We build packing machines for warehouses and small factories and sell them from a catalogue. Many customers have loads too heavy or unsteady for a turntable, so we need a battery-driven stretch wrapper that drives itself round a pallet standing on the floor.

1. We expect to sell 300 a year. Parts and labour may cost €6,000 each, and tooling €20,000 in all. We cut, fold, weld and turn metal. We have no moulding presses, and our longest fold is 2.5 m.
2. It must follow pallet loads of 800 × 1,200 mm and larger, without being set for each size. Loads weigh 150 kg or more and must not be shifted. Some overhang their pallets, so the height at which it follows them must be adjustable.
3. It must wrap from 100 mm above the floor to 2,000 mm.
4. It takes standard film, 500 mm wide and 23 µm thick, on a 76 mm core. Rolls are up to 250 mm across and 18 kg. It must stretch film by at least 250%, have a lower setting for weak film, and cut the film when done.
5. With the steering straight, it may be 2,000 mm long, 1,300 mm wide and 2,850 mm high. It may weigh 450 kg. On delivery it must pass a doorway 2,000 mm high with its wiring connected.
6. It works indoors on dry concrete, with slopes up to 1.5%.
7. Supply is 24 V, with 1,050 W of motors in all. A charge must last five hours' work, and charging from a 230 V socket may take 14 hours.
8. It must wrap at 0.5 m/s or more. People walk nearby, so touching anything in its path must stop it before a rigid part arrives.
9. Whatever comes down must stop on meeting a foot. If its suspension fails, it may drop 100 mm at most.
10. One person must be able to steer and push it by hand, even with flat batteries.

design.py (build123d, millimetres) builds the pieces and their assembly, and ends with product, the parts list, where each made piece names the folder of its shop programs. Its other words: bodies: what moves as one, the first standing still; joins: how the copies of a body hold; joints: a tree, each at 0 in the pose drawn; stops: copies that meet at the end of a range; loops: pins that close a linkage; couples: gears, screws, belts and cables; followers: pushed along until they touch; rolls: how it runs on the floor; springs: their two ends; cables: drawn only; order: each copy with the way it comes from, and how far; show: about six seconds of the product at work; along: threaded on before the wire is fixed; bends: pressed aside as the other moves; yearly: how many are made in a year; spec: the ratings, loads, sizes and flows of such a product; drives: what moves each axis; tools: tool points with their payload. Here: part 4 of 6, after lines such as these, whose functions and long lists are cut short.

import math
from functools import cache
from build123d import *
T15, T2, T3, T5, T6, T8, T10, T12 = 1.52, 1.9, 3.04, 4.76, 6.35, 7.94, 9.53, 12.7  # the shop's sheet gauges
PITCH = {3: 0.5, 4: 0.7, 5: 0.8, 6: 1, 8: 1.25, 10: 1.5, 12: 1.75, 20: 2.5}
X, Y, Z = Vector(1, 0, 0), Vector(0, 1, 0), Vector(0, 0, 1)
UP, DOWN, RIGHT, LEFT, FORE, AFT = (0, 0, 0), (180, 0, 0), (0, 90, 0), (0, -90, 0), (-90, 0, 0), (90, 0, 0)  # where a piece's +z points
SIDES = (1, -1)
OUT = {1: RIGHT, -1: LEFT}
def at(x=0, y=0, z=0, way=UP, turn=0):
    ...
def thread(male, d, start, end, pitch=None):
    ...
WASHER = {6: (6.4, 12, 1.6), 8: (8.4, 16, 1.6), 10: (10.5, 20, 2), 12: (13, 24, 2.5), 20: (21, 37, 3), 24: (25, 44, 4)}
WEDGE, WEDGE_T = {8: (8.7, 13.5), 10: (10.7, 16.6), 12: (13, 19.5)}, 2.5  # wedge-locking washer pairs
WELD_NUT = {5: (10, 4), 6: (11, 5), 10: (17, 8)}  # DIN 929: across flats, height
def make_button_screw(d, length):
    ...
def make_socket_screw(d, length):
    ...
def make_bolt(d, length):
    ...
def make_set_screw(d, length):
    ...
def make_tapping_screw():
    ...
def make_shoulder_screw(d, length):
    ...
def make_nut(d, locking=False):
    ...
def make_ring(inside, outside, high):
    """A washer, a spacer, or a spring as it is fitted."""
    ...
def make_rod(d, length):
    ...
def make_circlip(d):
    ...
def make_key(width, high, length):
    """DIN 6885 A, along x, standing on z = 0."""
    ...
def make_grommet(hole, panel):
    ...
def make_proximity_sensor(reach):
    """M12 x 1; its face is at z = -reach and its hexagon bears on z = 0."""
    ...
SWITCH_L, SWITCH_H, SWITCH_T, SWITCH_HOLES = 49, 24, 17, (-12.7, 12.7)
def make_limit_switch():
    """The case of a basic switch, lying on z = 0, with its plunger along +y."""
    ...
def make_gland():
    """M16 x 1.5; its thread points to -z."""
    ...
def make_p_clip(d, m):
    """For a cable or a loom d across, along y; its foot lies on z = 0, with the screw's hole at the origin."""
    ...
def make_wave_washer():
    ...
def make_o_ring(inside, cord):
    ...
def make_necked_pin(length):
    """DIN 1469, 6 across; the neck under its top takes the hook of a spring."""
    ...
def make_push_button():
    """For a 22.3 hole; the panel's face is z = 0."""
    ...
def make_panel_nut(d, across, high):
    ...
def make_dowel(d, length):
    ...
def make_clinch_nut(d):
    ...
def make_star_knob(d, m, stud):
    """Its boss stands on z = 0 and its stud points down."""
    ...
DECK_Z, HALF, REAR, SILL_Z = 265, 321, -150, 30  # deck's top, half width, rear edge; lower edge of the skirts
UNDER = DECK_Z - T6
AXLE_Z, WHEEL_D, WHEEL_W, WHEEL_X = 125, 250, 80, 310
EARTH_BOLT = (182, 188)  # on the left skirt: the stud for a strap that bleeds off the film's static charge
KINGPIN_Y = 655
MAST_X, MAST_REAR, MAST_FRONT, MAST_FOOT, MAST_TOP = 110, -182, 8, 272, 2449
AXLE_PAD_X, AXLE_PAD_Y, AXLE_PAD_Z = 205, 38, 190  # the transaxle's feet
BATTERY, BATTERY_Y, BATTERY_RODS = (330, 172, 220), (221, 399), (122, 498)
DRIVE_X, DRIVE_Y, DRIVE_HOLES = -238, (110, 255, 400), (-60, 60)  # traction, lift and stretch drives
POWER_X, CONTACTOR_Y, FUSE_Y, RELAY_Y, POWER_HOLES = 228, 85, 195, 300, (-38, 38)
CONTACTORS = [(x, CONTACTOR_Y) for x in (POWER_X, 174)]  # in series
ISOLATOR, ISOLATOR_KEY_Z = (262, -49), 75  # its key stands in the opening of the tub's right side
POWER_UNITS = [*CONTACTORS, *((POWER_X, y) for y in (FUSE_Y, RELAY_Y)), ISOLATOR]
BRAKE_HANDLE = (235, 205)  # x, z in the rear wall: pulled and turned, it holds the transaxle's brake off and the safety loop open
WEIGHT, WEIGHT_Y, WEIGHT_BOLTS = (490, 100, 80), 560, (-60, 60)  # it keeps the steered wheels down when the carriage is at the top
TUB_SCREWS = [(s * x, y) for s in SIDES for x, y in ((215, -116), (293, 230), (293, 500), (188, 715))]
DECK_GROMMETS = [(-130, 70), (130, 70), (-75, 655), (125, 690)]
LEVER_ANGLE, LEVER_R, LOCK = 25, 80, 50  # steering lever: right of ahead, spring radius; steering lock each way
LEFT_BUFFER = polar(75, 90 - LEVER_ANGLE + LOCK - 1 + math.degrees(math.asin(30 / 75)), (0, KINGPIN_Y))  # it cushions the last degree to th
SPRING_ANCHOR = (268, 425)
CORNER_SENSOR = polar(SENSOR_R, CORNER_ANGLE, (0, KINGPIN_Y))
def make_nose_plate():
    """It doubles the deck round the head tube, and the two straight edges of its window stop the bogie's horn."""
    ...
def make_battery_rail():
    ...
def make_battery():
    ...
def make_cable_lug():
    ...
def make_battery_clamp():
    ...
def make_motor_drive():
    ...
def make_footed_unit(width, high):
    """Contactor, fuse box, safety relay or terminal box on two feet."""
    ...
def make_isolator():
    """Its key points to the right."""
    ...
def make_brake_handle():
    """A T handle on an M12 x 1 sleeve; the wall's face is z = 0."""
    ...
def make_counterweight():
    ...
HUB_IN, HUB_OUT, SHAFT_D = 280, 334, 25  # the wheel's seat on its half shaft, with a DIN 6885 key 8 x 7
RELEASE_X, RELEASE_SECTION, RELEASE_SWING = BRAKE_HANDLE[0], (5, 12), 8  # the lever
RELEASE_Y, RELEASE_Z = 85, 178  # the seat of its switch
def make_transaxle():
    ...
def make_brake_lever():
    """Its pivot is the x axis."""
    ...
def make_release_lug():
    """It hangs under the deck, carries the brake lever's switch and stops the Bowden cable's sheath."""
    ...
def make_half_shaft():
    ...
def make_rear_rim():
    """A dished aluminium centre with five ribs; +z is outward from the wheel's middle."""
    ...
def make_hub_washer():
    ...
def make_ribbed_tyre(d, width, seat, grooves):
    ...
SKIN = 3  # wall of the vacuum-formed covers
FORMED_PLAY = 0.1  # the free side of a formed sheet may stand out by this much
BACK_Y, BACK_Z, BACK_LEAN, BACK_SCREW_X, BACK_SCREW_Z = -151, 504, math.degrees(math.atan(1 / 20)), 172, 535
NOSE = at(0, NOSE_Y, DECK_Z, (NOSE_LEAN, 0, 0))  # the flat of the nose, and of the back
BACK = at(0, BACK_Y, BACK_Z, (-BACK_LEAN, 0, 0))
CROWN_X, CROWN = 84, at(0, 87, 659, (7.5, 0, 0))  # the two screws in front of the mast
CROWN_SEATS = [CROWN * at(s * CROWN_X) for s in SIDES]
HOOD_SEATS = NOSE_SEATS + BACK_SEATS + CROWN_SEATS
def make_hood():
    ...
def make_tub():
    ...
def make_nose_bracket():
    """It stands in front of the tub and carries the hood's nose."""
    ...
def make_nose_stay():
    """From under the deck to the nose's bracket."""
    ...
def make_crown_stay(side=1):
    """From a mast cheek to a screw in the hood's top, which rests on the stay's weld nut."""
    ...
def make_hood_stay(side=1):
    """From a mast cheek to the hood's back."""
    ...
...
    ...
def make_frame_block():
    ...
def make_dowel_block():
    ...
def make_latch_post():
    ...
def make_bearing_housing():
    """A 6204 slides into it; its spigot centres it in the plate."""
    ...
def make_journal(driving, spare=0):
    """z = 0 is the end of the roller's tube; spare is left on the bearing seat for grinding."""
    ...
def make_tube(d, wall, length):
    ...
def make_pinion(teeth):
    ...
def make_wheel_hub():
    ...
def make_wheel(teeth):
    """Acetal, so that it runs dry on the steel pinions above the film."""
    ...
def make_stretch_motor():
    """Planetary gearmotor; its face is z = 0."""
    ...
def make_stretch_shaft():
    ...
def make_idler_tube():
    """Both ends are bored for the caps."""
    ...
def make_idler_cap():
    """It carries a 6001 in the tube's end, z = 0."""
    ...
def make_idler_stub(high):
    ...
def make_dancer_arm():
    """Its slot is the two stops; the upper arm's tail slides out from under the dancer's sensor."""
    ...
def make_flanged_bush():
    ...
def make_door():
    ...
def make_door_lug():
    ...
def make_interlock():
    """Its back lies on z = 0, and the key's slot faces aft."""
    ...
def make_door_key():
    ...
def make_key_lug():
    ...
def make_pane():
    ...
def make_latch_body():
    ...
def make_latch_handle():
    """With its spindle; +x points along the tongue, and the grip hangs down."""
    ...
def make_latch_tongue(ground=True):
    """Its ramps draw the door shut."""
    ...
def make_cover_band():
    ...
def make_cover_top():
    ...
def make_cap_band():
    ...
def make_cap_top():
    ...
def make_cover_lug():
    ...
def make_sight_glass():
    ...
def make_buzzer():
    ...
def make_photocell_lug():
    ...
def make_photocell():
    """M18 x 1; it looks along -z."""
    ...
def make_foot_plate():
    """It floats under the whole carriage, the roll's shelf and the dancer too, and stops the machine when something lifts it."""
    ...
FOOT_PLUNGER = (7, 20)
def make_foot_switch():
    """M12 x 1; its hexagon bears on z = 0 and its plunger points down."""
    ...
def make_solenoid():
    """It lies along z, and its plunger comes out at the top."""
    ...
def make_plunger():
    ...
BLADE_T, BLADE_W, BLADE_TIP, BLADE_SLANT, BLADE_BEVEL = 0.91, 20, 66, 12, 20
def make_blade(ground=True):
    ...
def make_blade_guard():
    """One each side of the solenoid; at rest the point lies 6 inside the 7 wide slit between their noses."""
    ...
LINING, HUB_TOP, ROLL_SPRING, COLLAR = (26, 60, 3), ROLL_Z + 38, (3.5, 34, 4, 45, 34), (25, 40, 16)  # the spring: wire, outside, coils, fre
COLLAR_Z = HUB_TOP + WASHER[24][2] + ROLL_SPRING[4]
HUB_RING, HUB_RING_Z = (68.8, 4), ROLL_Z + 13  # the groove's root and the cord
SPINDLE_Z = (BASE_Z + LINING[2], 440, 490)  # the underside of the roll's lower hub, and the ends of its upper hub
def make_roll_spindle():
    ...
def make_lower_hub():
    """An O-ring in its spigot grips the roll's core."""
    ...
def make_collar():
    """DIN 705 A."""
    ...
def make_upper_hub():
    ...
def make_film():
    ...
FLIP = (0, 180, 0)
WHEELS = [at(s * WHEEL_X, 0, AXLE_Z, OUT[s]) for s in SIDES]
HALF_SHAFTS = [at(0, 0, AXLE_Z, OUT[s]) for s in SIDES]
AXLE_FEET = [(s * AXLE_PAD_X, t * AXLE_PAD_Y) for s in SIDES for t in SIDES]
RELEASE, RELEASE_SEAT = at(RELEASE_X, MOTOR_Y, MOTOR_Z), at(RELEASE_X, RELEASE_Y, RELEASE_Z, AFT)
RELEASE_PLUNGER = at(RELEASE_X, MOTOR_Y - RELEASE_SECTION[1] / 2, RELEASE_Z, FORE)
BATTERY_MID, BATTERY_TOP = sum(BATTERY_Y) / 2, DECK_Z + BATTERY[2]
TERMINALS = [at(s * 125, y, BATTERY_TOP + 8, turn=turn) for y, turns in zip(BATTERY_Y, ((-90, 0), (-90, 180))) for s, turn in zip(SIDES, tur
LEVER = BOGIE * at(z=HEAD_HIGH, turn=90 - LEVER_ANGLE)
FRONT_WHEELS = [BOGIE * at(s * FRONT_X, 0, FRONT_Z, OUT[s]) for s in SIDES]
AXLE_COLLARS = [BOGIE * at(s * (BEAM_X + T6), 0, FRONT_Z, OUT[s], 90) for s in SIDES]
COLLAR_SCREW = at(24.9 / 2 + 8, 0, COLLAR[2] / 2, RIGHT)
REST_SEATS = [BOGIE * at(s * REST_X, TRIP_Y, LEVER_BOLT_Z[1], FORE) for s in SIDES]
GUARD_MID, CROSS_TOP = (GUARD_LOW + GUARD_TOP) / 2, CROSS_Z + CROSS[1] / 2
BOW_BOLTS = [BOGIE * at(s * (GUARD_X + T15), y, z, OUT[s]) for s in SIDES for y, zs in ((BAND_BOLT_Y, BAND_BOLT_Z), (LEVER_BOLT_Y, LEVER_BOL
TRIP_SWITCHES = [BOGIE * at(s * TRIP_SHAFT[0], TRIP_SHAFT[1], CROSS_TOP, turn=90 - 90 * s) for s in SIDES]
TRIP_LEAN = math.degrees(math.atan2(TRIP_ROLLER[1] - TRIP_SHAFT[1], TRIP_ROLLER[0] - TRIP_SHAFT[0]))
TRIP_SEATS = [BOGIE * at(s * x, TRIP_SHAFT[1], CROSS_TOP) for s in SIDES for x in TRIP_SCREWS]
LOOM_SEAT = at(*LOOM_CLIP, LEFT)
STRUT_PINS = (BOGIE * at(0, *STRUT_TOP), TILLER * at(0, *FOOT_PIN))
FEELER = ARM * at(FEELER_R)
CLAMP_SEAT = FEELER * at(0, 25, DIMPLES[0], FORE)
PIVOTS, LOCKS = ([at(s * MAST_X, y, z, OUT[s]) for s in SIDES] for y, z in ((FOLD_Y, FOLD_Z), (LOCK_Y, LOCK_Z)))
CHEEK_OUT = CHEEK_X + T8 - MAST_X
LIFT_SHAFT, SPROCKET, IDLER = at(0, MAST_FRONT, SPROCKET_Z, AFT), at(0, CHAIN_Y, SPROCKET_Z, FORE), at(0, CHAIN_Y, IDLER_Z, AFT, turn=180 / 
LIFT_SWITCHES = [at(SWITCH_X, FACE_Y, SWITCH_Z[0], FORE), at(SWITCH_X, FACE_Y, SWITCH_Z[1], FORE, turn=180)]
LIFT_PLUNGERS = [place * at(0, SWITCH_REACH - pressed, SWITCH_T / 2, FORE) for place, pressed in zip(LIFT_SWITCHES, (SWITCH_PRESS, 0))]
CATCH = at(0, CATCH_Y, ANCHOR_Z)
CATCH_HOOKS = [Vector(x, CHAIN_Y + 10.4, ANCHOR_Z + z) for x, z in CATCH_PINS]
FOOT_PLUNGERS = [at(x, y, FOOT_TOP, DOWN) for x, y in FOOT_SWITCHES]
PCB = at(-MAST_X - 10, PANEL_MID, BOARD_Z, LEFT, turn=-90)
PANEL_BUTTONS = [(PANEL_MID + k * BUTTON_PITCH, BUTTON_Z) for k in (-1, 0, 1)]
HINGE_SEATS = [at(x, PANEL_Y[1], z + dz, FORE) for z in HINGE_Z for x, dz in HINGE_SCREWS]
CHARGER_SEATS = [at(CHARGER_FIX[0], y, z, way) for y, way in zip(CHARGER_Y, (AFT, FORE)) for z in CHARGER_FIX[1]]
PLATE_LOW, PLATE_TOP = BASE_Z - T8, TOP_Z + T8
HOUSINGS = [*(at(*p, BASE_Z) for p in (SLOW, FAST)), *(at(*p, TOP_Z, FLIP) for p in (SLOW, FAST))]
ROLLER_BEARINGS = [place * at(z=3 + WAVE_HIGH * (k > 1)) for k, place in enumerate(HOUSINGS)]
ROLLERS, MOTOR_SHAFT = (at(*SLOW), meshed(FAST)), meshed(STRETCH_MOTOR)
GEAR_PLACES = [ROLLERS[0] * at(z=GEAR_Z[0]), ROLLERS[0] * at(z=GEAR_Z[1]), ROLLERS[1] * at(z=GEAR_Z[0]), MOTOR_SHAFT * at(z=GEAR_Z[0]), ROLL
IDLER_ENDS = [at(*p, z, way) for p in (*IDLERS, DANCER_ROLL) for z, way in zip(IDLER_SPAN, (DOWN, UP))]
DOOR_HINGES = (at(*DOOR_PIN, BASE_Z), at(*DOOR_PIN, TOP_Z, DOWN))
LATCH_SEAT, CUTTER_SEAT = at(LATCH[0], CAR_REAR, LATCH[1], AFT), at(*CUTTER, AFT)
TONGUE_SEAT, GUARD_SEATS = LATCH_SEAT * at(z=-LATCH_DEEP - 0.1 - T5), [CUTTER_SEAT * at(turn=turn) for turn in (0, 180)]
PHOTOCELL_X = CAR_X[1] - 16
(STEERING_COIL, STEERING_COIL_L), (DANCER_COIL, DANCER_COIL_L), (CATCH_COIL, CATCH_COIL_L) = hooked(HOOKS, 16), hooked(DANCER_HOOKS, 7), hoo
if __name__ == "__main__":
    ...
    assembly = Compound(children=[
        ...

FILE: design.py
        *[at(s * (BATTERY[0] / 2 + 0.5), BATTERY_MID, DECK_Z, turn=90 - 90 * s) * make_battery_rail() for s in SIDES],  # Battery rail
        at(0, KINGPIN_Y, UNDER - T12) * make_nose_plate(),  # Nose plate-1
        at(0, KINGPIN_Y) * make_head_tube(),  # Head tube-1
        NOSE * at(0, -SKIN) * make_nose_bracket(),  # Nose bracket-1
        at() * make_nose_stay(),  # Nose stay-1
        CROWN * make_crown_stay(),  # Right crown stay-1
        CROWN * make_crown_stay(-1),  # Left crown stay-1
        BACK * at(0, SKIN, BACK_SCREW_Z - BACK_Z) * make_hood_stay(),  # Right hood stay-1
        BACK * at(0, SKIN, BACK_SCREW_Z - BACK_Z) * make_hood_stay(-1),  # Left hood stay-1
        at(z=DECK_Z + FORMED_PLAY) * make_tub(),  # Tub-1
        *[at(x, y, DECK_Z + FORMED_PLAY + SKIN) * make_button_screw(5, 10) for x, y in TUB_SCREWS],  # Tub screw
        at() * make_hood(),  # Hood-1
        *[seat * at(z=FORMED_PLAY) * make_button_screw(5, 12) for seat in HOOD_SEATS],  # Hood screw
        *[seat * at(z=-SKIN - T3 * (seat not in CROWN_SEATS), way=DOWN) * make_panel_nut(5, *WELD_NUT[5]) for seat in HOOD_SEATS],  # Hood nut
        at(T5 - HALF, *EARTH_BOLT, RIGHT) * make_nut(8, True),  # Earth nut-1
        at(-HALF - WASHER[8][2], *EARTH_BOLT, LEFT) * make_bolt(8, 20),  # Earth bolt-1
        at(-HALF, *EARTH_BOLT, LEFT) * make_ring(*WASHER[8]),  # Earth washer-1
        *[at(0, y, DECK_Z) * make_battery() for y in BATTERY_Y],  # Battery
        *[place * make_cable_lug() for place in TERMINALS],  # Cable lug
        *[place * at(z=1.6) * make_ring(*WEDGE[8], WEDGE_T) for place in TERMINALS],  # Terminal lock
        *[place * at(z=1.6 + WEDGE_T) * make_bolt(8, 16) for place in TERMINALS],  # Terminal bolt
        at(0, BATTERY_MID, BATTERY_TOP) * make_battery_clamp(),  # Battery clamp-1
        *[at(0, y, UNDER + 245) * make_rod(8, 245) for y in BATTERY_RODS],  # Battery rod
        *[at(0, y, DECK_Z) * make_nut(8) for y in BATTERY_RODS],  # Rod nut
        *[at(0, y, BATTERY_TOP + T3) * make_nut(8, True) for y in BATTERY_RODS],  # Battery nut
        LOOM_SEAT * make_p_clip(25, 5),  # Loom clip-1
        LOOM_SEAT * at(z=2) * make_button_screw(5, 12),  # Loom screw-1
        LOOM_SEAT * at(z=-T3, way=DOWN) * make_nut(5, True),  # Loom nut-1
        at(0, WEIGHT_Y, DECK_Z) * make_counterweight(),  # Counterweight-1
        *[at(x, WEIGHT_Y, DECK_Z + WEIGHT[2]) * make_ring(*WEDGE[8], WEDGE_T) for x in WEIGHT_BOLTS],  # Weight lock
        *[at(x, WEIGHT_Y, DECK_Z + WEIGHT[2] + WEDGE_T) * make_bolt(8, 90) for x in WEIGHT_BOLTS],  # Weight bolt
        *[at(DRIVE_X, y, DECK_Z) * make_motor_drive() for y in DRIVE_Y],  # Motor drive
        *[at(x, y, DECK_Z) * make_footed_unit(50, 70) for x, y in CONTACTORS],  # Contactor
        at(POWER_X, FUSE_Y, DECK_Z) * make_footed_unit(30, 40),  # Main fuse-1
        at(POWER_X, RELAY_Y, DECK_Z) * make_footed_unit(45, 80),  # Safety relay-1
        at(*ISOLATOR, DECK_Z) * make_isolator(),  # Isolator-1
        *[at(DRIVE_X, y + d, DECK_Z + 4) * make_button_screw(5, 10) for y in DRIVE_Y for d in DRIVE_HOLES],  # Deck screw
        *[at(x, y + d, DECK_Z + 4) * make_button_screw(5, 10) for x, y in POWER_UNITS for d in POWER_HOLES],  # Deck screw
        *[at(x, y, DECK_Z) * make_grommet(25, T6) for x, y in DECK_GROMMETS],  # Deck grommet
        BOGIE * at(0, BOGIE_GROMMET_Y, BEAM_TOP) * make_grommet(25, T6),  # Deck grommet-5
        at(*CORNER_SENSOR, UNDER, DOWN) * make_proximity_sensor(24),  # Corner sensor-1
        at(*CORNER_SENSOR, DECK_Z) * make_panel_nut(12, 17, 4),  # Corner sensor nut-1
        at(*LEFT_BUFFER, DECK_Z) * make_buffer(),  # Steering buffer-1
        at(*SPRING_ANCHOR, DECK_Z) * make_spring_post(SPRING_Z - DECK_Z),  # Anchor post-1
        at(*SPRING_ANCHOR, UNDER, DOWN) * make_ring(*WEDGE[10], WEDGE_T),  # Anchor lock-1
        at(*SPRING_ANCHOR, UNDER - WEDGE_T, DOWN) * make_bolt(10, 20),  # Anchor bolt-1
        STEERING_COIL * make_ring(SPRING_D - 2 * SPRING_WIRE, SPRING_D, STEERING_COIL_L),  # Steering spring-1
        at() * make_transaxle(),  # Transaxle-1
        *[place * make_half_shaft() for place in HALF_SHAFTS],  # Half shaft
        RELEASE * make_brake_lever(),  # Brake lever-1
        at(RELEASE_X, RELEASE_Y) * make_release_lug(),  # Release lug-1
        RELEASE_SEAT * make_foot_switch(),  # Release switch-1
        RELEASE_PLUNGER * make_rod(*FOOT_PLUNGER),  # Release switch plunger-1
        at(BRAKE_HANDLE[0], REAR, BRAKE_HANDLE[1], AFT) * make_brake_handle(),  # Brake handle-1
        at(BRAKE_HANDLE[0], REAR + T5, BRAKE_HANDLE[1], FORE) * make_panel_nut(12, 17, 4),  # Brake handle nut-1
        *[at(x, y, AXLE_PAD_Z - 14, DOWN) * make_ring(*WEDGE[10], WEDGE_T) for x, y in AXLE_FEET],  # Axle lock
        *[at(x, y, AXLE_PAD_Z - 14 - WEDGE_T, DOWN) * make_bolt(10, 30) for x, y in AXLE_FEET],  # Axle bolt
        *[at(x, y, AXLE_PAD_Z + T5) * make_panel_nut(10, *WELD_NUT[10]) for x, y in AXLE_FEET],  # Axle nut
        *[place * at(SHAFT_D / 2 - 4, 0, (HUB_IN + HUB_OUT) / 2, RIGHT) * make_key(8, 7, 40) for place in HALF_SHAFTS],  # Wheel key
        *[place * make_rear_rim() for place in WHEELS],  # Rear rim
        *[place * make_ribbed_tyre(WHEEL_D, WHEEL_W, 182, 6) for place in WHEELS],  # Rear tyre
        *[place * at(z=HUB_OUT) * make_hub_washer() for place in HALF_SHAFTS],  # Hub washer
        *[place * at(z=HUB_OUT + T3) * make_ring(*WEDGE[8], WEDGE_T) for place in HALF_SHAFTS],  # Hub lock
        *[place * at(z=HUB_OUT + T3 + WEDGE_T) * make_bolt(8, 20) for place in HALF_SHAFTS],  # Hub bolt
        *[at(0, KINGPIN_Y, z, way) * make_taper_cup() for z, way in ((HEAD_LOW + TAPER_T, DOWN), (HEAD_HIGH - TAPER_T, UP))],  # Kingpin cup
        *[at(0, KINGPIN_Y, z, way) * make_taper_cone() for z, way in ((HEAD_LOW + TAPER_T, DOWN), (HEAD_HIGH - TAPER_T, UP))],  # Kingpin cone
        BOGIE * make_kingpin(),  # Kingpin-1
        BOGIE * at(z=FRONT_Z, way=RIGHT) * make_front_axle(),  # Front axle-1
        *[place * make_collar() for place in AXLE_COLLARS],  # Axle collar
        *[place * COLLAR_SCREW * make_set_screw(8, 8) for place in AXLE_COLLARS],  # Axle collar screw
        *[BOGIE * at(x) * make_bogie_cheek() for x in (BEAM_X, -BEAM_X - T6)],  # Bogie cheek
        BOGIE * at(z=BEAM_TOP - T6) * make_bogie_top(),  # Bogie top-1
        BOGIE * at(0, HORN_Y) * make_steering_horn(),  # Steering horn-1
        BOGIE * at(0, CROSS_Y, CROSS_Z) * make_cross_arm(),  # Cross arm-1
        *[BOGIE * at(z=GUARD_MID, way=way) * make_guard() for way in (UP, FLIP)],  # Guard
        *[BOGIE * at(z=GUARD_TOP + T3 / 2, way=way) * make_guard_top() for way in (UP, FLIP)],  # Guard top
        BOGIE * at(POST_X) * make_arm_post(),  # Arm post-1
        *[BOGIE * at(POST_X + T12, CROSS_Y - CROSS[0] / 2, z) * make_post_gusset() for z in (CROSS_TOP - CROSS[1], CROSS_TOP - T8)],  # Post gusset
        *[place * at(way=RIGHT) * make_strut_pin() for place in STRUT_PINS],  # Strut pin
        LEVER * make_steering_lever(),  # Steering lever-1
        LEVER * at(z=T12) * make_ring(*WASHER[20]),  # Kingpin washer-1
        LEVER * at(z=T12 + WASHER[20][2]) * make_nut(20, True),  # Kingpin nut-1
        LEVER * at(LEVER_R, 0, T12) * make_spring_post(SPRING_Z - HEAD_HIGH - T12),  # Lever post-1
        LEVER * at(LEVER_R, way=DOWN) * make_ring(*WEDGE[10], WEDGE_T),  # Lever lock-1
        LEVER * at(LEVER_R, 0, -WEDGE_T, DOWN) * make_bolt(10, 25),  # Lever bolt-1
        *[place * make_front_rim() for place in FRONT_WHEELS],  # Front rim
        *[place * make_ribbed_tyre(FRONT_D, FRONT_W, 146, 4) for place in FRONT_WHEELS],  # Front tyre
        *[place * at(z=-FRONT_HUB / 2) * make_ring(*FRONT_SLEEVE) for place in FRONT_WHEELS],  # Front bearing sleeve
        *[place * at(z=FRONT_HUB / 2) * make_ring(*FRONT_SHIM) for place in FRONT_WHEELS],  # Wheel shim
        *[place * at(z=FRONT_HUB / 2 + FRONT_SHIM[2] + 0.15) * make_circlip(20) for place in FRONT_WHEELS],  # Wheel circlip
        BOGIE * make_bumper_spring(),  # Bumper spring-1
        BOGIE * make_bumper_rubber(),  # Bumper rubber-1
        *[BOGIE * at(z=sum(LEVER_BOLT_Z) / 2, way=way) * make_bumper_lever() for way in (UP, FLIP)],  # Bumper lever
        *[place * make_button_screw(6, 16) for place in BOW_BOLTS],  # Bumper screw
        *[place * at(z=-T15 - T3, way=DOWN) * make_nut(6, True) for place in BOW_BOLTS],  # Bumper nut
        *[seat * at(z=REST_SCREW_L - TRIP_Y + CROSS_Y + CROSS[0] / 2) * make_bolt(6, REST_SCREW_L) for seat in REST_SEATS],  # Rest screw
        *[seat * make_nut(6) for seat in REST_SEATS],  # Rest nut
        BOGIE * make_switch_housing(),  # Right switch housing-1
        BOGIE * make_switch_housing(-1),  # Left switch housing-1
        *[BOGIE * at(s * x, CROSS_Y, CROSS_TOP + T2) * make_button_screw(5, 8) for s in SIDES for x in HOUSING_SCREWS],  # Housing screw
        *[place * make_trip_switch() for place in TRIP_SWITCHES],  # Bumper switch
        *[place * at(turn=s * TRIP_LEAN) * make_trip_arm() for s, place in zip(SIDES, TRIP_SWITCHES)],  # Bumper switch arm
        *[seat * at(z=T2) * make_button_screw(4, 35) for seat in TRIP_SEATS],  # Bumper switch screw
        *[seat * at(z=-TRIP_CASE[2], way=DOWN) * make_nut(4, True) for seat in TRIP_SEATS],  # Bumper switch nut
        TILLER * make_tiller_stem(),  # Tiller stem-1
        TILLER * at(0, STEM_BACK) * make_tiller_back(),  # Tiller back-1
        TILLER * at(z=STEM_TOP) * make_tiller_cap(),  # Tiller cap-1
        *[TILLER * at(0, (STEM_BACK + STEM_FRONT) / 2, turn=turn) * make_tiller_loop() for turn in (0, 180)],  # Tiller loop
        TILLER * make_tiller_fork(),  # Right fork-1
        TILLER * make_tiller_fork(-1),  # Left fork-1
        TILLER * at(0, STEM_BACK) * make_tiller_cover(),  # Tiller cover-1
        *[TILLER * at(s * STEM_X, STEM_BACK + 13, z, OUT[s]) * make_tapping_screw() for s in SIDES for z in COVER_SCREWS],  # Tiller screw
        *[TILLER * at(0, STEM_FRONT, z, FORE) * make_push_button() for z in TILLER_BUTTONS],  # Drive button
        *[TILLER * at(0, STEM_FRONT - T3, z, AFT) * make_panel_nut(22, 26, 4) for z in TILLER_BUTTONS],  # Drive button nut
        TILLER * at(STEM_X + T5, way=RIGHT) * make_tiller_pin(),  # Tiller pin-1
        TILLER * at(-STEM_X - T5 - 0.35, way=LEFT) * make_circlip(12),  # Tiller circlip-1
        *[TILLER * at(s * (BEAM_X + T6 + 0.05), way=OUT[s]) * make_ring(12.2, 24, 3.5) for s in SIDES],  # Tiller washer
        *[place * make_strut_tube() for place in STRUTS],  # Strut tube
        *[place * make_strut_rod() for place in STRUTS],  # Strut rod
        *[place * at(s * (STRUT_X + 3.25), way=OUT[s]) * make_circlip(8) for place in STRUT_PINS for s in SIDES],  # Strut circlip
        BOGIE * at(POST_X + T12, 0, ARM_Z) * make_arm_flange(),  # Arm flange-1
        *[BOGIE * at(FLANGE_X, y, ARM_Z, RIGHT) * make_ring(*WEDGE[10], WEDGE_T) for y in POST_BOLTS],  # Arm lock
        *[BOGIE * at(FLANGE_X + WEDGE_T, y, ARM_Z, RIGHT) * make_bolt(10, 25) for y in POST_BOLTS],  # Arm bolt
        ARM * at(z=ARM_Z) * make_inner_arm(),  # Inner arm-1
        ARM * at(z=OUTER_Z) * make_outer_arm(),  # Outer arm-1
        *[ARM * at(0, s * (ARM_TUBE[0] + T3) / 2) * make_crank_plate() for s in SIDES],  # Crank plate
        ARM * make_crank_cover(),  # Crank cover-1
        FEELER * make_feeler_block(),  # Feeler block-1
        CLAMP_SEAT * make_clamp_plate(),  # Clamp plate-1
        *[CLAMP_SEAT * at(x, y, T8) * make_button_screw(5, 16) for x, y in CLAMP_SCREWS],  # Clamp screw
        FEELER * make_feeler_spindle(),  # Feeler spindle-1
        FEELER * at(0, 50.3, DIMPLES[0], FORE) * make_star_knob(45, 10, 40),  # Clamp knob-1
        FEELER * at(z=SPINDLE_TOP) * make_star_knob(60, 8, 14),  # Spindle knob-1
        FEELER * at(z=FEELER_Z) * make_feeler_rim(),  # Feeler rim-1
        FEELER * at(z=FEELER_Z) * make_feeler_tyre(),  # Feeler tyre-1
        FEELER * at(z=FEELER_HUB[0] - 0.35, way=DOWN) * make_circlip(20),  # Feeler circlip-1
        at() * make_mast_shell(),  # Mast shell-1
        at() * make_mast_shell(1),  # Mast side-1
        *[at(s * MAST_IN, RAIL_Y, sum(RAIL_Z) / 2, way, 90) * make_mast_rail() for s, way in zip(SIDES, (UP, FLIP))],  # Mast rail
        *[at(x) * make_pivot_pad() for x in (MAST_IN - T12, -MAST_IN)],  # Pivot pad
        *[at(s * (MAST_IN - 10), EYE_Y, MAST_TOP - T8) * make_cap_lug() for s in SIDES],  # Cap lug
        at(z=MAST_TOP) * make_mast_cap(),  # Mast cap-1
        at(0, MAST_REAR + T2 + T6) * make_strip_lug(),  # Strip lug-1
        *[at(x, y, CAP_Z) * make_button_screw(6, 16) for x, y in CAP_SCREWS],  # Cap screw
        at() * make_centre_strip(),  # Centre strip-1

        *[at(x, MAST_REAR, STRIP_TOP_Z, AFT) * make_button_screw(6, 8) for x in STRIP_SCREWS],  # Strip screw
        *[at(x, MAST_REAR + T2, STRAP_Z, FORE) * make_clinch_nut(5) for x in STRIP_SCREWS],  # Strip nut
        at() * make_foot_strap(),  # Foot strap-1
        *[at(x, MAST_REAR - T3, STRAP_Z, AFT) * make_button_screw(5, 8) for x in STRIP_SCREWS],  # Strap screw
        *[at(s * LIMIT_X, MAST_REAR - T3, STRAP_Z, AFT) * make_button_screw(5, 16) for s in SIDES],  # Lip screw
        *[at(s * LIMIT_X, LIP_Y, STRAP_Z, FORE) * make_nut(5, True) for s in SIDES],  # Lip nut
        *[at(x, y, MAST_TOP, DOWN) * make_buffer() for x, y in LIFT_BUFFERS],  # Lift buffer
        DRAG_ENDS[0] * at(0, DRAG_SECTION[1] / 2) * make_cable_hanger(*MAST_HANGER),  # Cable hanger-1
        DRAG_ENDS[1] * at(0, DRAG_SECTION[1] / 2) * make_cable_hanger(*TROLLEY_HANGER),  # Trolley hanger-1
        at() * make_drag_chain(),  # Energy chain-1
        DRAG_ENDS[1] * make_drag_end(),  # Energy chain end-1
        *[place * at(0, DRAG_SECTION[1] / 2 - 3, z, AFT) * make_button_screw(5, 10) for place in DRAG_ENDS for z in DRAG_SCREWS],  # Hanger screw
        at() * make_chain_fence(),  # Chain fence-1
        *[at(FENCE_X[0], TIE_Y, z, LEFT) * make_cable_tie(LOOM_TIES[0]) for z in LOOM_TIES[1]],  # Loom tie
        *[at(FENCE_X[0], TIE_Y, z, LEFT) * make_cable_tie(LEAD_TIES[0]) for z in LEAD_TIES[1]],  # Lead tie
        at(0, MAST_FRONT) * make_hatch_cover(),  # Hatch cover-1
        *[at(x, MAST_FRONT + T15, z, FORE) * make_button_screw(5, 6) for x, z in HATCH_SCREWS],  # Hatch screw
        at(0, CHAIN_Y, RACK_Z) * make_catch_rack(),  # Catch rack-1
        at(0, CHAIN_Y, LOW_RACK_Z) * make_catch_rack(LOW_RACK_TEETH),  # Low rack-1
        *[at(FEED_X, WEB_Y + T6, z, FORE) * make_gland() for z in FEED_Z],  # Cable gland
        at(LIMIT_X) * make_limit_bracket(),  # Limit bracket-1
        *[at(LIMIT_X, MAST_REAR - T3, z, AFT) * make_button_screw(5, 6) for z in LIMIT_SCREWS],  # Limit screw
        *[place * make_pivot_bush() for place in PIVOTS],  # Pivot bush
        *[place * at(z=CHEEK_OUT + 0.3) * make_ring(*WASHER[12]) for place in PIVOTS],  # Pivot washer
        *[place * at(z=CHEEK_OUT + 0.3 + WASHER[12][2]) * make_bolt(12, 30) for place in PIVOTS],  # Pivot bolt
        *[place * at(z=CHEEK_OUT) * make_ring(*WASHER[12]) for place in LOCKS],  # Lock washer
        *[place * at(z=CHEEK_OUT + WASHER[12][2]) * make_bolt(12, 30) for place in LOCKS],  # Lock bolt
        at(0, EYE_Y, CAP_Z) * make_eye_bolt(),  # Eye bolt-1
        at(0, EYE_Y, MAST_TOP, DOWN) * make_nut(10),  # Eye nut-1
        at(*BEACON, CAP_Z) * make_beacon_base(),  # Beacon base-1
        at(*BEACON, CAP_Z + 48) * make_beacon_lens(),  # Beacon lens-1
        at(*BEACON, CAP_Z + 99) * make_beacon_top(),  # Beacon top-1
        at(*BEACON, MAST_TOP, DOWN) * make_panel_nut(22, 26, 4),  # Beacon nut-1
        at(0, MAST_FRONT, SPROCKET_Z) * make_lift_motor(),  # Lift motor-1
        LIFT_SHAFT * make_lift_shaft(),  # Lift shaft-1
        *[at(x, WALL_Y, z, AFT) * make_ring(*WEDGE[8], WEDGE_T) for x, z in GEARBOX_BOLTS],  # Gearbox lock
        *[at(x, WALL_Y - WEDGE_T, z, AFT) * make_button_screw(8, 20) for x, z in GEARBOX_BOLTS],  # Gearbox screw
        LIFT_SHAFT * at(6.5, 0, 27, RIGHT) * make_key(6, 6, 25),  # Sprocket key-1
        SPROCKET * make_sprocket(True),  # Drive sprocket-1
        SPROCKET * at(22.5, 0, 14, RIGHT) * make_set_screw(6, 10),  # Sprocket screw-1
        SPROCKET * at(0, 20, 14, FORE) * make_set_screw(6, 10),  # Sprocket screw-2
        IDLER * make_sprocket(False),  # Top sprocket-1
        IDLER * make_idler_hub(),  # Top sprocket hub-1
        at(0, TENSION_Y, IDLER_Z) * make_tension_bar(),  # Tension bar-1
        IDLER * at(z=9) * make_ring(*WEDGE[12], WEDGE_T),  # Top sprocket lock-1
        IDLER * at(z=9 + WEDGE_T) * make_bolt(12, 40),  # Top sprocket bolt-1
        *[at(x, y, IDLER_Z + 58 + 25) * make_set_screw(8, 25) for x, y in JACK_SCREWS],  # Jack screw
        at(0, TENSION_Y - 2, CAP_Z) * make_ring(*WEDGE[10], WEDGE_T),  # Tension lock-1
        at(0, TENSION_Y - 2, CAP_Z + WEDGE_T) * make_bolt(10, 40),  # Tension bolt-1
        SPROCKET * at(way=DOWN) * make_chain(),  # Lift chain-1
        at(TRUNK_HOLE[0], MAST_FRONT, TRUNK_HOLE[1], FORE) * make_grommet(30, T3),  # Mast grommet-1
        *[at(-MAST_X, *hole, LEFT) * make_grommet(30, T3) for hole in (PANEL_HOLE, CHARGER_HOLE)],  # Mast grommet
        at() * make_panel_plate(),  # Panel plate-1
        at() * make_panel_gasket(),  # Panel gasket-1
        *[at(-MAST_X - T2, y, z, LEFT) * make_button_screw(5, 12) for y, z in PANEL_SCREWS],  # Panel screw
        *[at(-MAST_IN, NUT_BAR_Y, z, RIGHT, 90) * make_nut_bar(5, 2 * POWER_HOLES[1], 18, T6) for z in NUT_BAR_Z],  # Panel nut bar
        at(-MAST_X - T2, NUT_BAR_Y, NUT_BAR_Z[1], LEFT) * make_footed_unit(20, 22),  # Terminal block-1
        *[at(-MAST_X - T2 - 4, y, z, LEFT) * make_button_screw(5, 16) for y, z in TERMINAL_SCREWS],  # Terminal screw
        *[PCB * at(x, y, -10) * make_standoff() for x, y in BOARD_HOLES],  # Standoff
        PCB * make_control_board(),  # Control board-1
        *[PCB * at(x, y, 1.6) * make_button_screw(3, 6) for x, y in BOARD_HOLES],  # Board screw
        at() * make_control_box(),  # Control box-1
        *[at(x, PANEL_Y[1] - 5, PANEL_Z[1]) * make_panel_lug() for x in PANEL_LUGS],  # Panel lug
        at(0, TAB_Y) * make_box_lug(),  # Box lug-1
        at(LOCK_SCREW[0], PANEL_Y[0], LOCK_SCREW[1], AFT) * make_button_screw(5, 10),  # Box screw-1
        *[at(z=z) * make_hinge_leaf(False) for z in HINGE_Z],  # Fixed hinge leaf
        *[at(z=z) * make_hinge_leaf(True) for z in HINGE_Z],  # Moving hinge leaf
        *[seat * at(z=-T15, way=DOWN) * make_clinch_nut(4) for seat in HINGE_SEATS],  # Hinge nut
        *[seat * at(z=2) * make_button_screw(4, 6) for seat in HINGE_SEATS],  # Hinge screw
        at() * make_panel_foil(),  # Panel foil-1
        at(FOIL_X, PANEL_MID, KEYPADS[0][0], LEFT) * make_keypad(0),  # Program keypad-1
        at(FOIL_X, PANEL_MID, KEYPADS[1][0], LEFT) * make_keypad(1),  # Cycle keypad-1
        at(FOIL_X, PANEL_MID, KEYPADS[2][0], LEFT) * make_keypad(2),  # Carriage keypad-1
        at(FOIL_X, PANEL_MID, DISPLAY_Z, LEFT) * make_display(),  # Display-1
        at(FOIL_X, PANEL_MID, STOP_Z, LEFT) * make_ring(22.3, 60, 1),  # Stop disc-1
        at(FOIL_X - 1, PANEL_MID, STOP_Z, LEFT) * make_stop_button(),  # Emergency stop-1
        at(FOIL_X, PANEL_MID, KEY_Z, LEFT) * make_key_switch(),  # Main switch-1
        at(FOIL_X, *PANEL_BUTTONS[1], LEFT) * make_push_button(),  # Panel button-1
        *[at(FOIL_X, y, z, LEFT) * make_push_button() for y, z in PANEL_BUTTONS[::2]],  # Blue button
        *[at(PANEL_X + T15, y, z, RIGHT) * make_panel_nut(22, 26, 4) for y, z in ((PANEL_MID, STOP_Z), (PANEL_MID, KEY_Z), *PANEL_BUTTONS)],  # Panel nut
        at(FOIL_X, PANEL_MID, KNOB_Z, LEFT) * make_potentiometer(),  # Tension knob-1
        at(PANEL_X + T15, PANEL_MID, KNOB_Z, RIGHT) * make_panel_nut(10, 14, 2),  # Knob nut-1
        at() * make_charger_cover(),  # Charger cover-1
        at() * make_charger_lid(),  # Charger lid-1
        *[at(-MAST_IN, y, sum(CHARGER_SCREW_Z) / 2, RIGHT) * make_nut_bar(4, CHARGER_SCREW_Z[1] - CHARGER_SCREW_Z[0], 14, T5) for y in CHARGER_SCREW_Y],  # Charger nut bar
        *[at(-MAST_X - T15, y, z, LEFT) * make_button_screw(4, 10) for y, z in CHARGER_SCREWS],  # Charger cover screw
        at() * make_charger(),  # Charger-1
        *[seat * make_button_screw(4, 8) for seat in CHARGER_SEATS],  # Charger screw
        at(0, WEB_Y) * make_trolley_web(),  # Trolley web-1
        *[at(s * (TROLLEY_X + T6 / 2)) * make_trolley_side() for s in SIDES],  # Trolley side
        at(0, CARRIAGE_FRONT) * make_trolley_face(),  # Trolley face-1
        at() * make_trolley_ledge(),  # Trolley ledge-1
        at(TROLLEY_X, 0, ANCHOR_Z) * make_anchor_arm(),  # Anchor arm-1
        at(0, CHAIN_Y, ANCHOR_Z) * make_chain_anchor(),  # Chain anchor-1
        CATCH * make_catch_plate(),  # Catch plate-1
        CATCH * at(CATCH_PIVOT[0], 0, CATCH_PIVOT[1], FORE) * make_shoulder_screw(10, 8),  # Catch pivot-1
        CATCH * at(CATCH_STOP[0], -T8, CATCH_STOP[1], FORE) * make_dowel(10, 16),  # Catch stop-1
        at(*(CATCH_HOOKS[0] - Y * (16 - 2.6)), FORE) * make_necked_pin(16),  # Catch pin-1
        at(*(CATCH_HOOKS[1] - Y * (25 - 2.6)), FORE) * make_necked_pin(25),  # Catch anchor pin-1
        CATCH_COIL * make_ring(CATCH_SPRING[1] - 2 * CATCH_SPRING[0], CATCH_SPRING[1], CATCH_COIL_L),  # Catch spring-1
        *[place * make_guide_stud() for place in GUIDES],  # Guide stud
        *[place * at(ECCENTRIC, 0, -T6, DOWN) * make_button_screw(8, 16) for place in GUIDES],  # Guide screw
        *[place * at(z=GUIDE_OFF) * make_guide_roller() for place in GUIDES],  # Guide roller
        *[place * at(z=STUD_SEAT) * make_bearing_ring(6001, False) for place in GUIDES],  # Guide bearing inner ring
        *[place * at(z=STUD_SEAT) * make_bearing_ring(6001, True) for place in GUIDES],  # Guide bearing outer ring
        *[place * at(z=STUD_SEAT + 8.15) * make_circlip(12) for place in GUIDES],  # Guide circlip
        *[place * make_limit_switch() for place in LIFT_SWITCHES],  # Lift switch
        *[place * make_rod(7, 18) for place in LIFT_PLUNGERS],  # Lift switch plunger
        *[place * at(x, 0, SWITCH_T) * make_button_screw(4, 25) for place in LIFT_SWITCHES for x in SWITCH_HOLES],  # Lift switch screw
        at(z=PLATE_LOW) * make_base_plate(),  # Base plate-1
        at() * make_carriage_wall(),  # Carriage wall-1
        at(*POST) * make_latch_post(),  # Latch post-1
        at(*FRAME_BLOCK, TOP_Z) * make_frame_block(),  # Frame block-1
        *[at(x, y, TOP_Z) * make_dowel_block() for x, y in DOWEL_BLOCKS],  # Dowel block
        *[at(x, y - DOWEL_OFF, TOP_Z - 13) * make_dowel(6, 20) for x, y in DOWEL_BLOCKS],  # Plate dowel
        *[at(s * HOOK_X) * make_carriage_hook() for s in SIDES],  # Carriage hook
        at() * make_carriage_lug(),  # Carriage lug-1
        at(CAR_X[0], FRAME_BLOCK[1], BLOCK_SCREW_Z, LEFT) * make_button_screw(5, 16),  # Block screw-1
        *[at(x, y, LEDGE_Z + T10) * make_ring(*WEDGE[8], WEDGE_T) for x, y in CARRIAGE_BOLTS],  # Carriage lock
        *[at(x, y, LEDGE_Z + T10 + WEDGE_T) * make_bolt(8, 25) for x, y in CARRIAGE_BOLTS],  # Carriage bolt
        at(z=TOP_Z) * make_top_plate(),  # Top plate-1
        *[at(x, y, PLATE_TOP) * make_button_screw(6, 16) for x, y in (FRAME_BLOCK, *((x, y + DOWEL_OFF) for x, y in DOWEL_BLOCKS))],  # Top plate screw
        at(POST[0], POST[1] + 1, PLATE_TOP) * make_button_screw(5, 16),  # Latch post screw-1
        *[place * make_cover_lug() for place in COVER_LUGS + CAP_LUGS],  # Cover lug
        at(PHOTOCELL_X, PHOTOCELL[0]) * make_photocell_lug(),  # Photocell lug-1
        *[place * make_bearing_housing() for place in HOUSINGS],  # Bearing housing
        *[place * at(x, y, -T8, DOWN) * make_button_screw(6, 20) for place in HOUSINGS for x, y in HOUSING_BOLTS],  # Housing bolt
        *[place * make_bearing_ring(6204, False) for place in ROLLER_BEARINGS],  # Roller bearing inner ring
        *[place * make_bearing_ring(6204, True) for place in ROLLER_BEARINGS],  # Roller bearing outer ring
        *[place * at(z=3) * make_wave_washer() for place in HOUSINGS[2:]],  # Wave washer
        *[place * at(z=ROLLER_Z[0]) * make_tube(*ROLLER_TUBE, ROLLER_Z[1] - ROLLER_Z[0]) for place in ROLLERS],  # Roller tube
        *[place * at(z=ROLLER_Z[0], way=DOWN) * make_journal(False) for place in ROLLERS],  # Lower journal
        *[place * at(z=ROLLER_Z[1]) * make_journal(True) for place in ROLLERS],  # Drive journal
        *[place * at(z=ROLLER_Z[0] + 5) * make_tube(ROLLER_D, 9.95, SLEEVE_L) for place in ROLLERS],  # Roller sleeve
        *[place * at(GEAR_SEAT / 2 - 3, 0, KEY_MID, RIGHT) * make_key(5, 5, KEY_L) for place in ROLLERS],  # Gear key
        *[place * make_wheel_hub() for place in GEAR_PLACES[:2]],  # Wheel hub
        *[place * at(x, y, GEAR_W) * make_button_screw(6, 30) for place in GEAR_PLACES[:2] for x, y in WHEEL_SCREWS],  # Wheel screw
        GEAR_PLACES[0] * make_wheel(GEARS[300][0]),  # Wheel 72-1
        GEAR_PLACES[1] * make_wheel(GEARS[230][0]),  # Wheel 69-1
        *[place * make_pinion(GEARS[300][1]) for place in GEAR_PLACES[2:4]],  # Pinion 18
        GEAR_PLACES[4] * make_pinion(GEARS[230][1]),  # Pinion 21-1
        *[place * at(0, GEAR_SEAT / 2 + 6, -HUB_L / 2, FORE) * make_set_screw(6, 6) for place in GEAR_PLACES],  # Gear screw
        at(*STRETCH_MOTOR, TOP_Z) * make_stretch_motor(),  # Stretch motor-1
        MOTOR_SHAFT * at(z=TOP_Z) * make_stretch_shaft(),  # Stretch shaft-1
        MOTOR_SHAFT * at(GEAR_SEAT / 2 - 3, 0, TOP_Z + 43, RIGHT) * make_key(5, 5, 25),  # Motor key-1
        *[at(STRETCH_MOTOR[0] + x, STRETCH_MOTOR[1] + y, PLATE_TOP) * make_button_screw(6, 16) for x, y in MOTOR_BOLTS],  # Motor screw
        *[place * at(way=DOWN) * make_idler_tube() for place in IDLER_ENDS[::2]],  # Idler tube
        *[place * make_idler_cap() for place in IDLER_ENDS],  # Idler cap
        *[place * at(z=-8) * make_bearing_ring(6001, False) for place in IDLER_ENDS],  # Idler bearing inner ring
        *[place * at(z=-8) * make_bearing_ring(6001, True) for place in IDLER_ENDS],  # Idler bearing outer ring
        *[place * at(z=20, way=DOWN) * make_idler_stub(20) for place in IDLER_ENDS[:4]],  # Idler stub
        *[place * at(z=6, way=DOWN) * make_idler_stub(6) for place in IDLER_ENDS[4:]],  # Dancer stub
        *[place * at(z=20 + T8) * make_button_screw(6, 16) for place in IDLER_ENDS[:4]],  # Idler screw
        *[place * at(z=6 + T5) * make_button_screw(6, 12) for place in IDLER_ENDS[4:]],  # Dancer screw
        at(*DANCER, PLATE_LOW) * make_tube(12, 0, PLATE_TOP - PLATE_LOW),  # Dancer bar-1
        *[at(*DANCER, z) * make_dancer_arm() for z in DANCER_ARM_Z],  # Dancer arm
        *[at(*DANCER, z, way) * make_flanged_bush() for z, way in ((BASE_Z, UP), (TOP_Z, DOWN))],  # Dancer bush
        *[at(*DANCER, z, way) * make_ring(12.2, 18, 8.1) for z, way in ((BASE_Z + 1.05, UP), (TOP_Z - 1.05, DOWN))],  # Dancer spacer
        at(*DANCER_STOP, PLATE_LOW) * make_dowel(8, 24),  # Dancer stop-1
        at(*DANCER_TAIL, DANCER_ARM_Z[0] + T5) * make_spring_post(DANCER_SPRING_Z - DANCER_ARM_Z[0] - T5, 12, 5, 10),  # Tail post-1
        at(*DANCER_TAIL, DANCER_ARM_Z[0], DOWN) * make_button_screw(5, 12),  # Tail screw-1
        at(*DANCER_ANCHOR, BASE_Z) * make_spring_post(DANCER_SPRING_Z - BASE_Z, 12, 5, 10),  # Base post-1
        at(*DANCER_ANCHOR, PLATE_LOW, DOWN) * make_button_screw(5, 16),  # Post screw-1
        DANCER_COIL * make_ring(DANCER_SPRING[1] - 2 * DANCER_SPRING[0], DANCER_SPRING[1], DANCER_COIL_L),  # Dancer spring-1
        at(*DANCER_SENSOR, PLATE_TOP) * make_proximity_sensor(15),  # Dancer sensor-1
        at(*INTERLOCK, TOP_Z) * make_interlock(),  # Door switch-1
        *[at(INTERLOCK[0] + x, INTERLOCK[1], TOP_Z - INTERLOCK_CASE[2], DOWN) * make_socket_screw(4, 35) for x in INTERLOCK_SCREWS],  # Door switch screw
        *[at(x, y, BASE_Z) * make_foot_switch() for x, y in FOOT_SWITCHES],  # Foot switch
        *[place * make_rod(*FOOT_PLUNGER) for place in FOOT_PLUNGERS],  # Foot switch plunger
        *[at(x, y, PLATE_TOP) * make_grommet(25, T8) for x, y in TOP_HOLES],  # Top grommet
        at(LEAD_CLIP[0], CARRIAGE_FRONT - T5, LEAD_CLIP[1], AFT) * make_p_clip(8, 4),  # Lead clip-1
        at(LEAD_CLIP[0], CARRIAGE_FRONT - T5 - 2, LEAD_CLIP[1], AFT) * make_button_screw(4, 6),  # Clip screw-1
        at() * make_door(),  # Door-1
        *[at(*DOOR_PIN, z) * make_door_lug() for z in (BASE_Z + 2, TOP_Z - 2 - T6)],  # Door lug
        at(*DOOR_KEY) * make_key_lug(),  # Key lug-1
        at(*DOOR_KEY) * make_door_key(),  # Door key-1
        *[at(*DOOR_KEY) * at(x, 0, 2) * make_button_screw(4, 6) for x in DOOR_KEY_SCREWS],  # Key screw
        *[place * make_shoulder_screw(10, 10) for place in DOOR_HINGES],  # Hinge pin
        DOOR_HINGES[0] * make_ring(10.5, 20, 2),  # Hinge washer-1
        at(*DOOR_STOP, BASE_Z) * make_socket_screw(6, 8),  # Door stop-1
        at(0, DOOR_IN) * make_pane(),  # Pane-1
        *[at(x, CAR_REAR, z, AFT) * make_button_screw(4, 12) for x, z in PANE_SCREWS],  # Pane screw
        *[at(x, DOOR_IN + 3, z, FORE) * make_nut(4, True) for x, z in PANE_SCREWS],  # Pane nut
        LATCH_SEAT * make_latch_body(),  # Latch body-1
        LATCH_SEAT * at(z=-T2, way=DOWN) * make_panel_nut(22, 26, 4),  # Latch nut-1
        LATCH_SEAT * make_latch_handle(),  # Latch handle-1
        TONGUE_SEAT * make_latch_tongue(),  # Latch tongue-1
        TONGUE_SEAT * at(way=DOWN) * make_button_screw(5, 8),  # Tongue screw-1
        at() * make_cover_band(),  # Cover band-1
        at() * make_cover_top(),  # Cover top-1
        at() * make_cap_band(),  # Cap band-1
        at() * make_cap_top(),  # Cap top-1
        *[place * at(-T15, 0, LUG_SCREW, LEFT) * make_button_screw(5, 8) for place in COVER_LUGS + CAP_LUGS],  # Cover screw
        at(CAR_X[0] + T15, *SIGHT, RIGHT) * make_sight_glass(),  # Sight glass-1
        *[at(CAR_X[0], SIGHT[0] + y, SIGHT[1], LEFT) * make_button_screw(4, 12) for y in SIGHT_SCREWS],  # Sight screw

        *[at(CAR_X[0] + T15 + 3, SIGHT[0] + y, SIGHT[1], RIGHT) * make_nut(4, True) for y in SIGHT_SCREWS],  # Sight nut
        at(*BUZZER, COVER_Z) * make_buzzer(),  # Buzzer-1
        at(*BUZZER, COVER_Z - T15, DOWN) * make_panel_nut(22, 26, 4),  # Buzzer nut-1
        at(PHOTOCELL_X, *PHOTOCELL, LEFT) * make_photocell(),  # Photocell-1
        at(*CARD, PLATE_TOP, turn=90) * make_footed_unit(34, 40),  # Junction box-1
        *[at(CARD[0] + x, CARD[1], PLATE_TOP + 4) * make_button_screw(5, 10) for x in CARD_HOLES],  # Junction screw
        at(z=FOOT_TOP) * make_foot_plate(),  # Foot plate-1
        *[at(x, y, FOOT_TOP) * make_panel_nut(6, *WELD_NUT[6]) for x, y in FOOT_SCREWS],  # Foot nut
        *[at(x, y, BASE_Z - FOOT_DROP) * make_shoulder_screw(8, FOOT_DROP) for x, y in FOOT_SCREWS],  # Foot screw
        CUTTER_SEAT * make_solenoid(),  # Solenoid-1
        *[seat * make_blade_guard() for seat in GUARD_SEATS],  # Blade guard
        *[GUARD_SEATS[0] * at(13 + T5 + T15, 0, z, RIGHT) * make_button_screw(4, 12) for z in SOLENOID_SCREWS],  # Solenoid screw
        *[GUARD_SEATS[1] * at(13 + T15, 0, z, RIGHT) * make_button_screw(4, 8) for z in SOLENOID_SCREWS],  # Guard screw
        CUTTER_SEAT * make_plunger(),  # Plunger-1
        CUTTER_SEAT * at(0, 0, BLADE_SEAT, RIGHT, turn=90) * make_blade(),  # Blade-1
        CUTTER_SEAT * at(BLADE_T, 0, BLADE_SEAT + 6, RIGHT) * make_button_screw(3, 5),  # Blade screw-1
        at(*ROLL, BASE_Z) * make_roll_spindle(),  # Roll spindle-1
        at(*ROLL, PLATE_LOW, DOWN) * make_ring(*WEDGE[10], WEDGE_T),  # Spindle lock-1
        at(*ROLL, PLATE_LOW - WEDGE_T, DOWN) * make_button_screw(10, 25),  # Spindle screw-1
        at(*ROLL, SPINDLE_Z[2] + 0.35) * make_circlip(20),  # Spindle circlip-1
        at(*ROLL, BASE_Z) * make_ring(*LINING),  # Brake lining-1
        at(*ROLL, SPINDLE_Z[0]) * make_lower_hub(),  # Lower hub-1
        at(*ROLL, HUB_RING_Z) * make_o_ring(*HUB_RING),  # Hub ring-1
        at(*ROLL, HUB_TOP) * make_ring(*WASHER[24]),  # Brake washer-1
        at(*ROLL, COLLAR_Z - ROLL_SPRING[4]) * make_ring(ROLL_SPRING[1] - 2 * ROLL_SPRING[0], ROLL_SPRING[1], ROLL_SPRING[4]),  # Brake spring-1
        at(*ROLL, COLLAR_Z) * make_collar(),  # Brake collar-1
        at(*ROLL, COLLAR_Z) * COLLAR_SCREW * make_set_screw(8, 8),  # Collar screw-1
        at(*ROLL, SPINDLE_Z[1]) * make_upper_hub(),  # Upper hub-1
        at(*ROLL, ROLL_Z) * make_ring(*CORE_D, 508),  # Film core-1
        at(*ROLL, ROLL_Z) * make_film(),  # Film-1
    ])

# ---------------------------------------------------------------- product
STEEL, SHAFT, BAR, C45, ALUMINIUM, ACETAL = "mild steel S235", "structural steel S355", "free-cutting steel 11SMnPb30", "steel C45", "aluminium 6061-T6", "acetal (POM)"
BLUE, GREY, ZINC = "#79a6cb paint", "#4a4843 paint", "zinc steel"
TRANSAXLE = "electric transaxle with differential, gearbox 26:1, motor 24 V 500 W and spring brake"
LIFT_MOTOR = "worm gear motor 24 V 200 W, 21 rpm, 35 Nm, with brake and encoder"
STRETCH_GEARMOTOR = "planetary gear motor 24 V 350 W, 8:1, 375 rpm, 8.5 Nm"
REAR_WHEEL = "drive wheel 250 x 80, rubber on an aluminium centre, bore 25 with keyway"
FRONT_WHEEL = "wheel 200 x 50, rubber on a polyamide centre, two sealed ball bearings 6204, bore 20"
FEELER_WHEEL = "pneumatic wheel 13 x 5.00-6, roller bearing bore 20"
TAPER = "taper roller bearing 30206, 30 x 62 x 17.25"
STRUT = "gas strut 15 / 6, stroke 50, 350 N, with eyes"
SWITCH = "limit switch with roller arm, 70 degrees of travel, two positive-opening contacts 24 V 3 A"
FOOT_SWITCH = "plunger switch M12 x 1, travel 9, two positive-opening contacts 24 V 3 A"
LIFT_SWITCH = "limit switch with plunger, changeover, 24 V 3 A"
BUTTON_22 = "push button 22, 24 V 3 A"
FOUR_POLE_BUTTON = "push button 22 with four make contacts 24 V 3 A"
BEACON_LAMP = "flashing LED beacon 50, 24 V 2 W"
IDLER_SPROCKET = "idler sprocket 08B-1, 15 teeth, on its ball bearing, bore 12"
HINGE = "steel cabinet hinge 74 long, one leaf to weld on, with a stop at 110 degrees"
LATCH_UNIT = "quarter-turn L handle with detent, 22 hole, square 8"
SOLENOID = "push solenoid 24 V 40 W, stroke 50, with return spring"
FILM = "roll of stretch film 500 x 23 um on a 76 core"


def made(folder, material, finish, **more):
    return {"folder": folder, "material": material, "finish": finish, **more}


def bought(name, material, finish, grams, **more):
    return {"bought": name, "material": material, "finish": finish, "grams": grams, **more}


def each(name, last, first=1):
    return [f"{name}-{k}" for k in range(first, last + 1)]


def joined(kind, *pairs):
    """Pairs of copies; a list on one side is joined to the one copy on the other, two lists copy by copy."""
    lists = [[[side] if isinstance(side, str) else side for side in pair] for pair in pairs]
    return [[a[k % len(a)], b[k % len(b)], kind] for a, b in lists for k in range(max(len(a), len(b)))]


def joint(name, kind, on, moves, place, axis, span=None, **more):
    point = place.position if isinstance(place, Location) else place
    return {"name": name, "type": kind, "on": on, "moves": moves, "at": list(point), "axis": list(axis), **({"range": list(span)} if span else {}), **more}


def spins(body, on, place, **more):
    """A body that turns all round about its place's z."""
    return joint(body, "hinge", on, body, place, place.z_axis.direction, **more)


def put(copies, way=None, travel=None, **more):
    return {"put": copies, **({"from": list(way), "travel": travel} if way else {}), **more}


def idler(k, stubs):
    """An idler roller, built aside."""
    ends = list(zip((2 * k - 1, 2 * k), (-Z, Z), stubs))
    return {"group": f"idler {k}", "steps": [put([f"Idler tube-{k}"]), *(put([f"Idler cap-{n}"], way, 30) for n, way, _ in ends),
            *(put([f"Idler bearing {ring} ring-{n}" for ring in ("inner", "outer")], way, 30) for n, way, _ in ends), *(put([stub], way, 30) for _, way, stub in ends)]}


def cable(d, *runs, finish="black rubber"):
    """Each run is a body and the points that lie on it."""
    points = [(body, Vector(p)) for body, *run in runs for p in run]
    ways = [(points[min(k + 1, len(points) - 1)][1] - p).normalized() + (p - points[k - 1][1]).normalized() if 0 < k < len(points) - 1 else points[1][1] - p if k == 0 else p - points[k - 1][1] for k, (_, p) in enumerate(points)]
    return {"d": d, "finish": finish, "through": [[body, list(p), list(way.normalized())] for (body, p), way in zip(points, ways)]}


def within(frame, *points):
    return [(frame * Pos(p)).position for p in points]


SHAFT_COLLAR = bought("shaft collar DIN 705 A 25, 40 x 16, for an M8 set screw", "free-cutting steel 11SMnPb30", "zinc steel", 93, threads=[thread(False, 8, (COLLAR[1] / 2, 0, COLLAR[2] / 2), (COLLAR[0] / 2, 0, COLLAR[2] / 2))])
BUMPER_LEADS = [[(s * 30, 218, 52), (s * 70, 215, 85), (s * 130, 197, 106), (s * (TRIP_SHAFT[0] + 12 - TRIP_CASE[0]), TRIP_SHAFT[1] - 3, 106)] for s in SIDES]  # the two switches lie in series
UNSCREWED, BOX_UNSCREWED = 32 / PITCH[12] * 360, 12 / PITCH[5] * 360
HOOD_STAYS = ["Right hood stay-1", "Left hood stay-1", "Right crown stay-1", "Left crown stay-1"]
TERMINAL = (-MAST_X - T2 - 22, NUT_BAR_Y, NUT_BAR_Z[1])
LOOM = LOOM_SEAT * at(20.5, 0, 14)  # the middle of the loom's clip
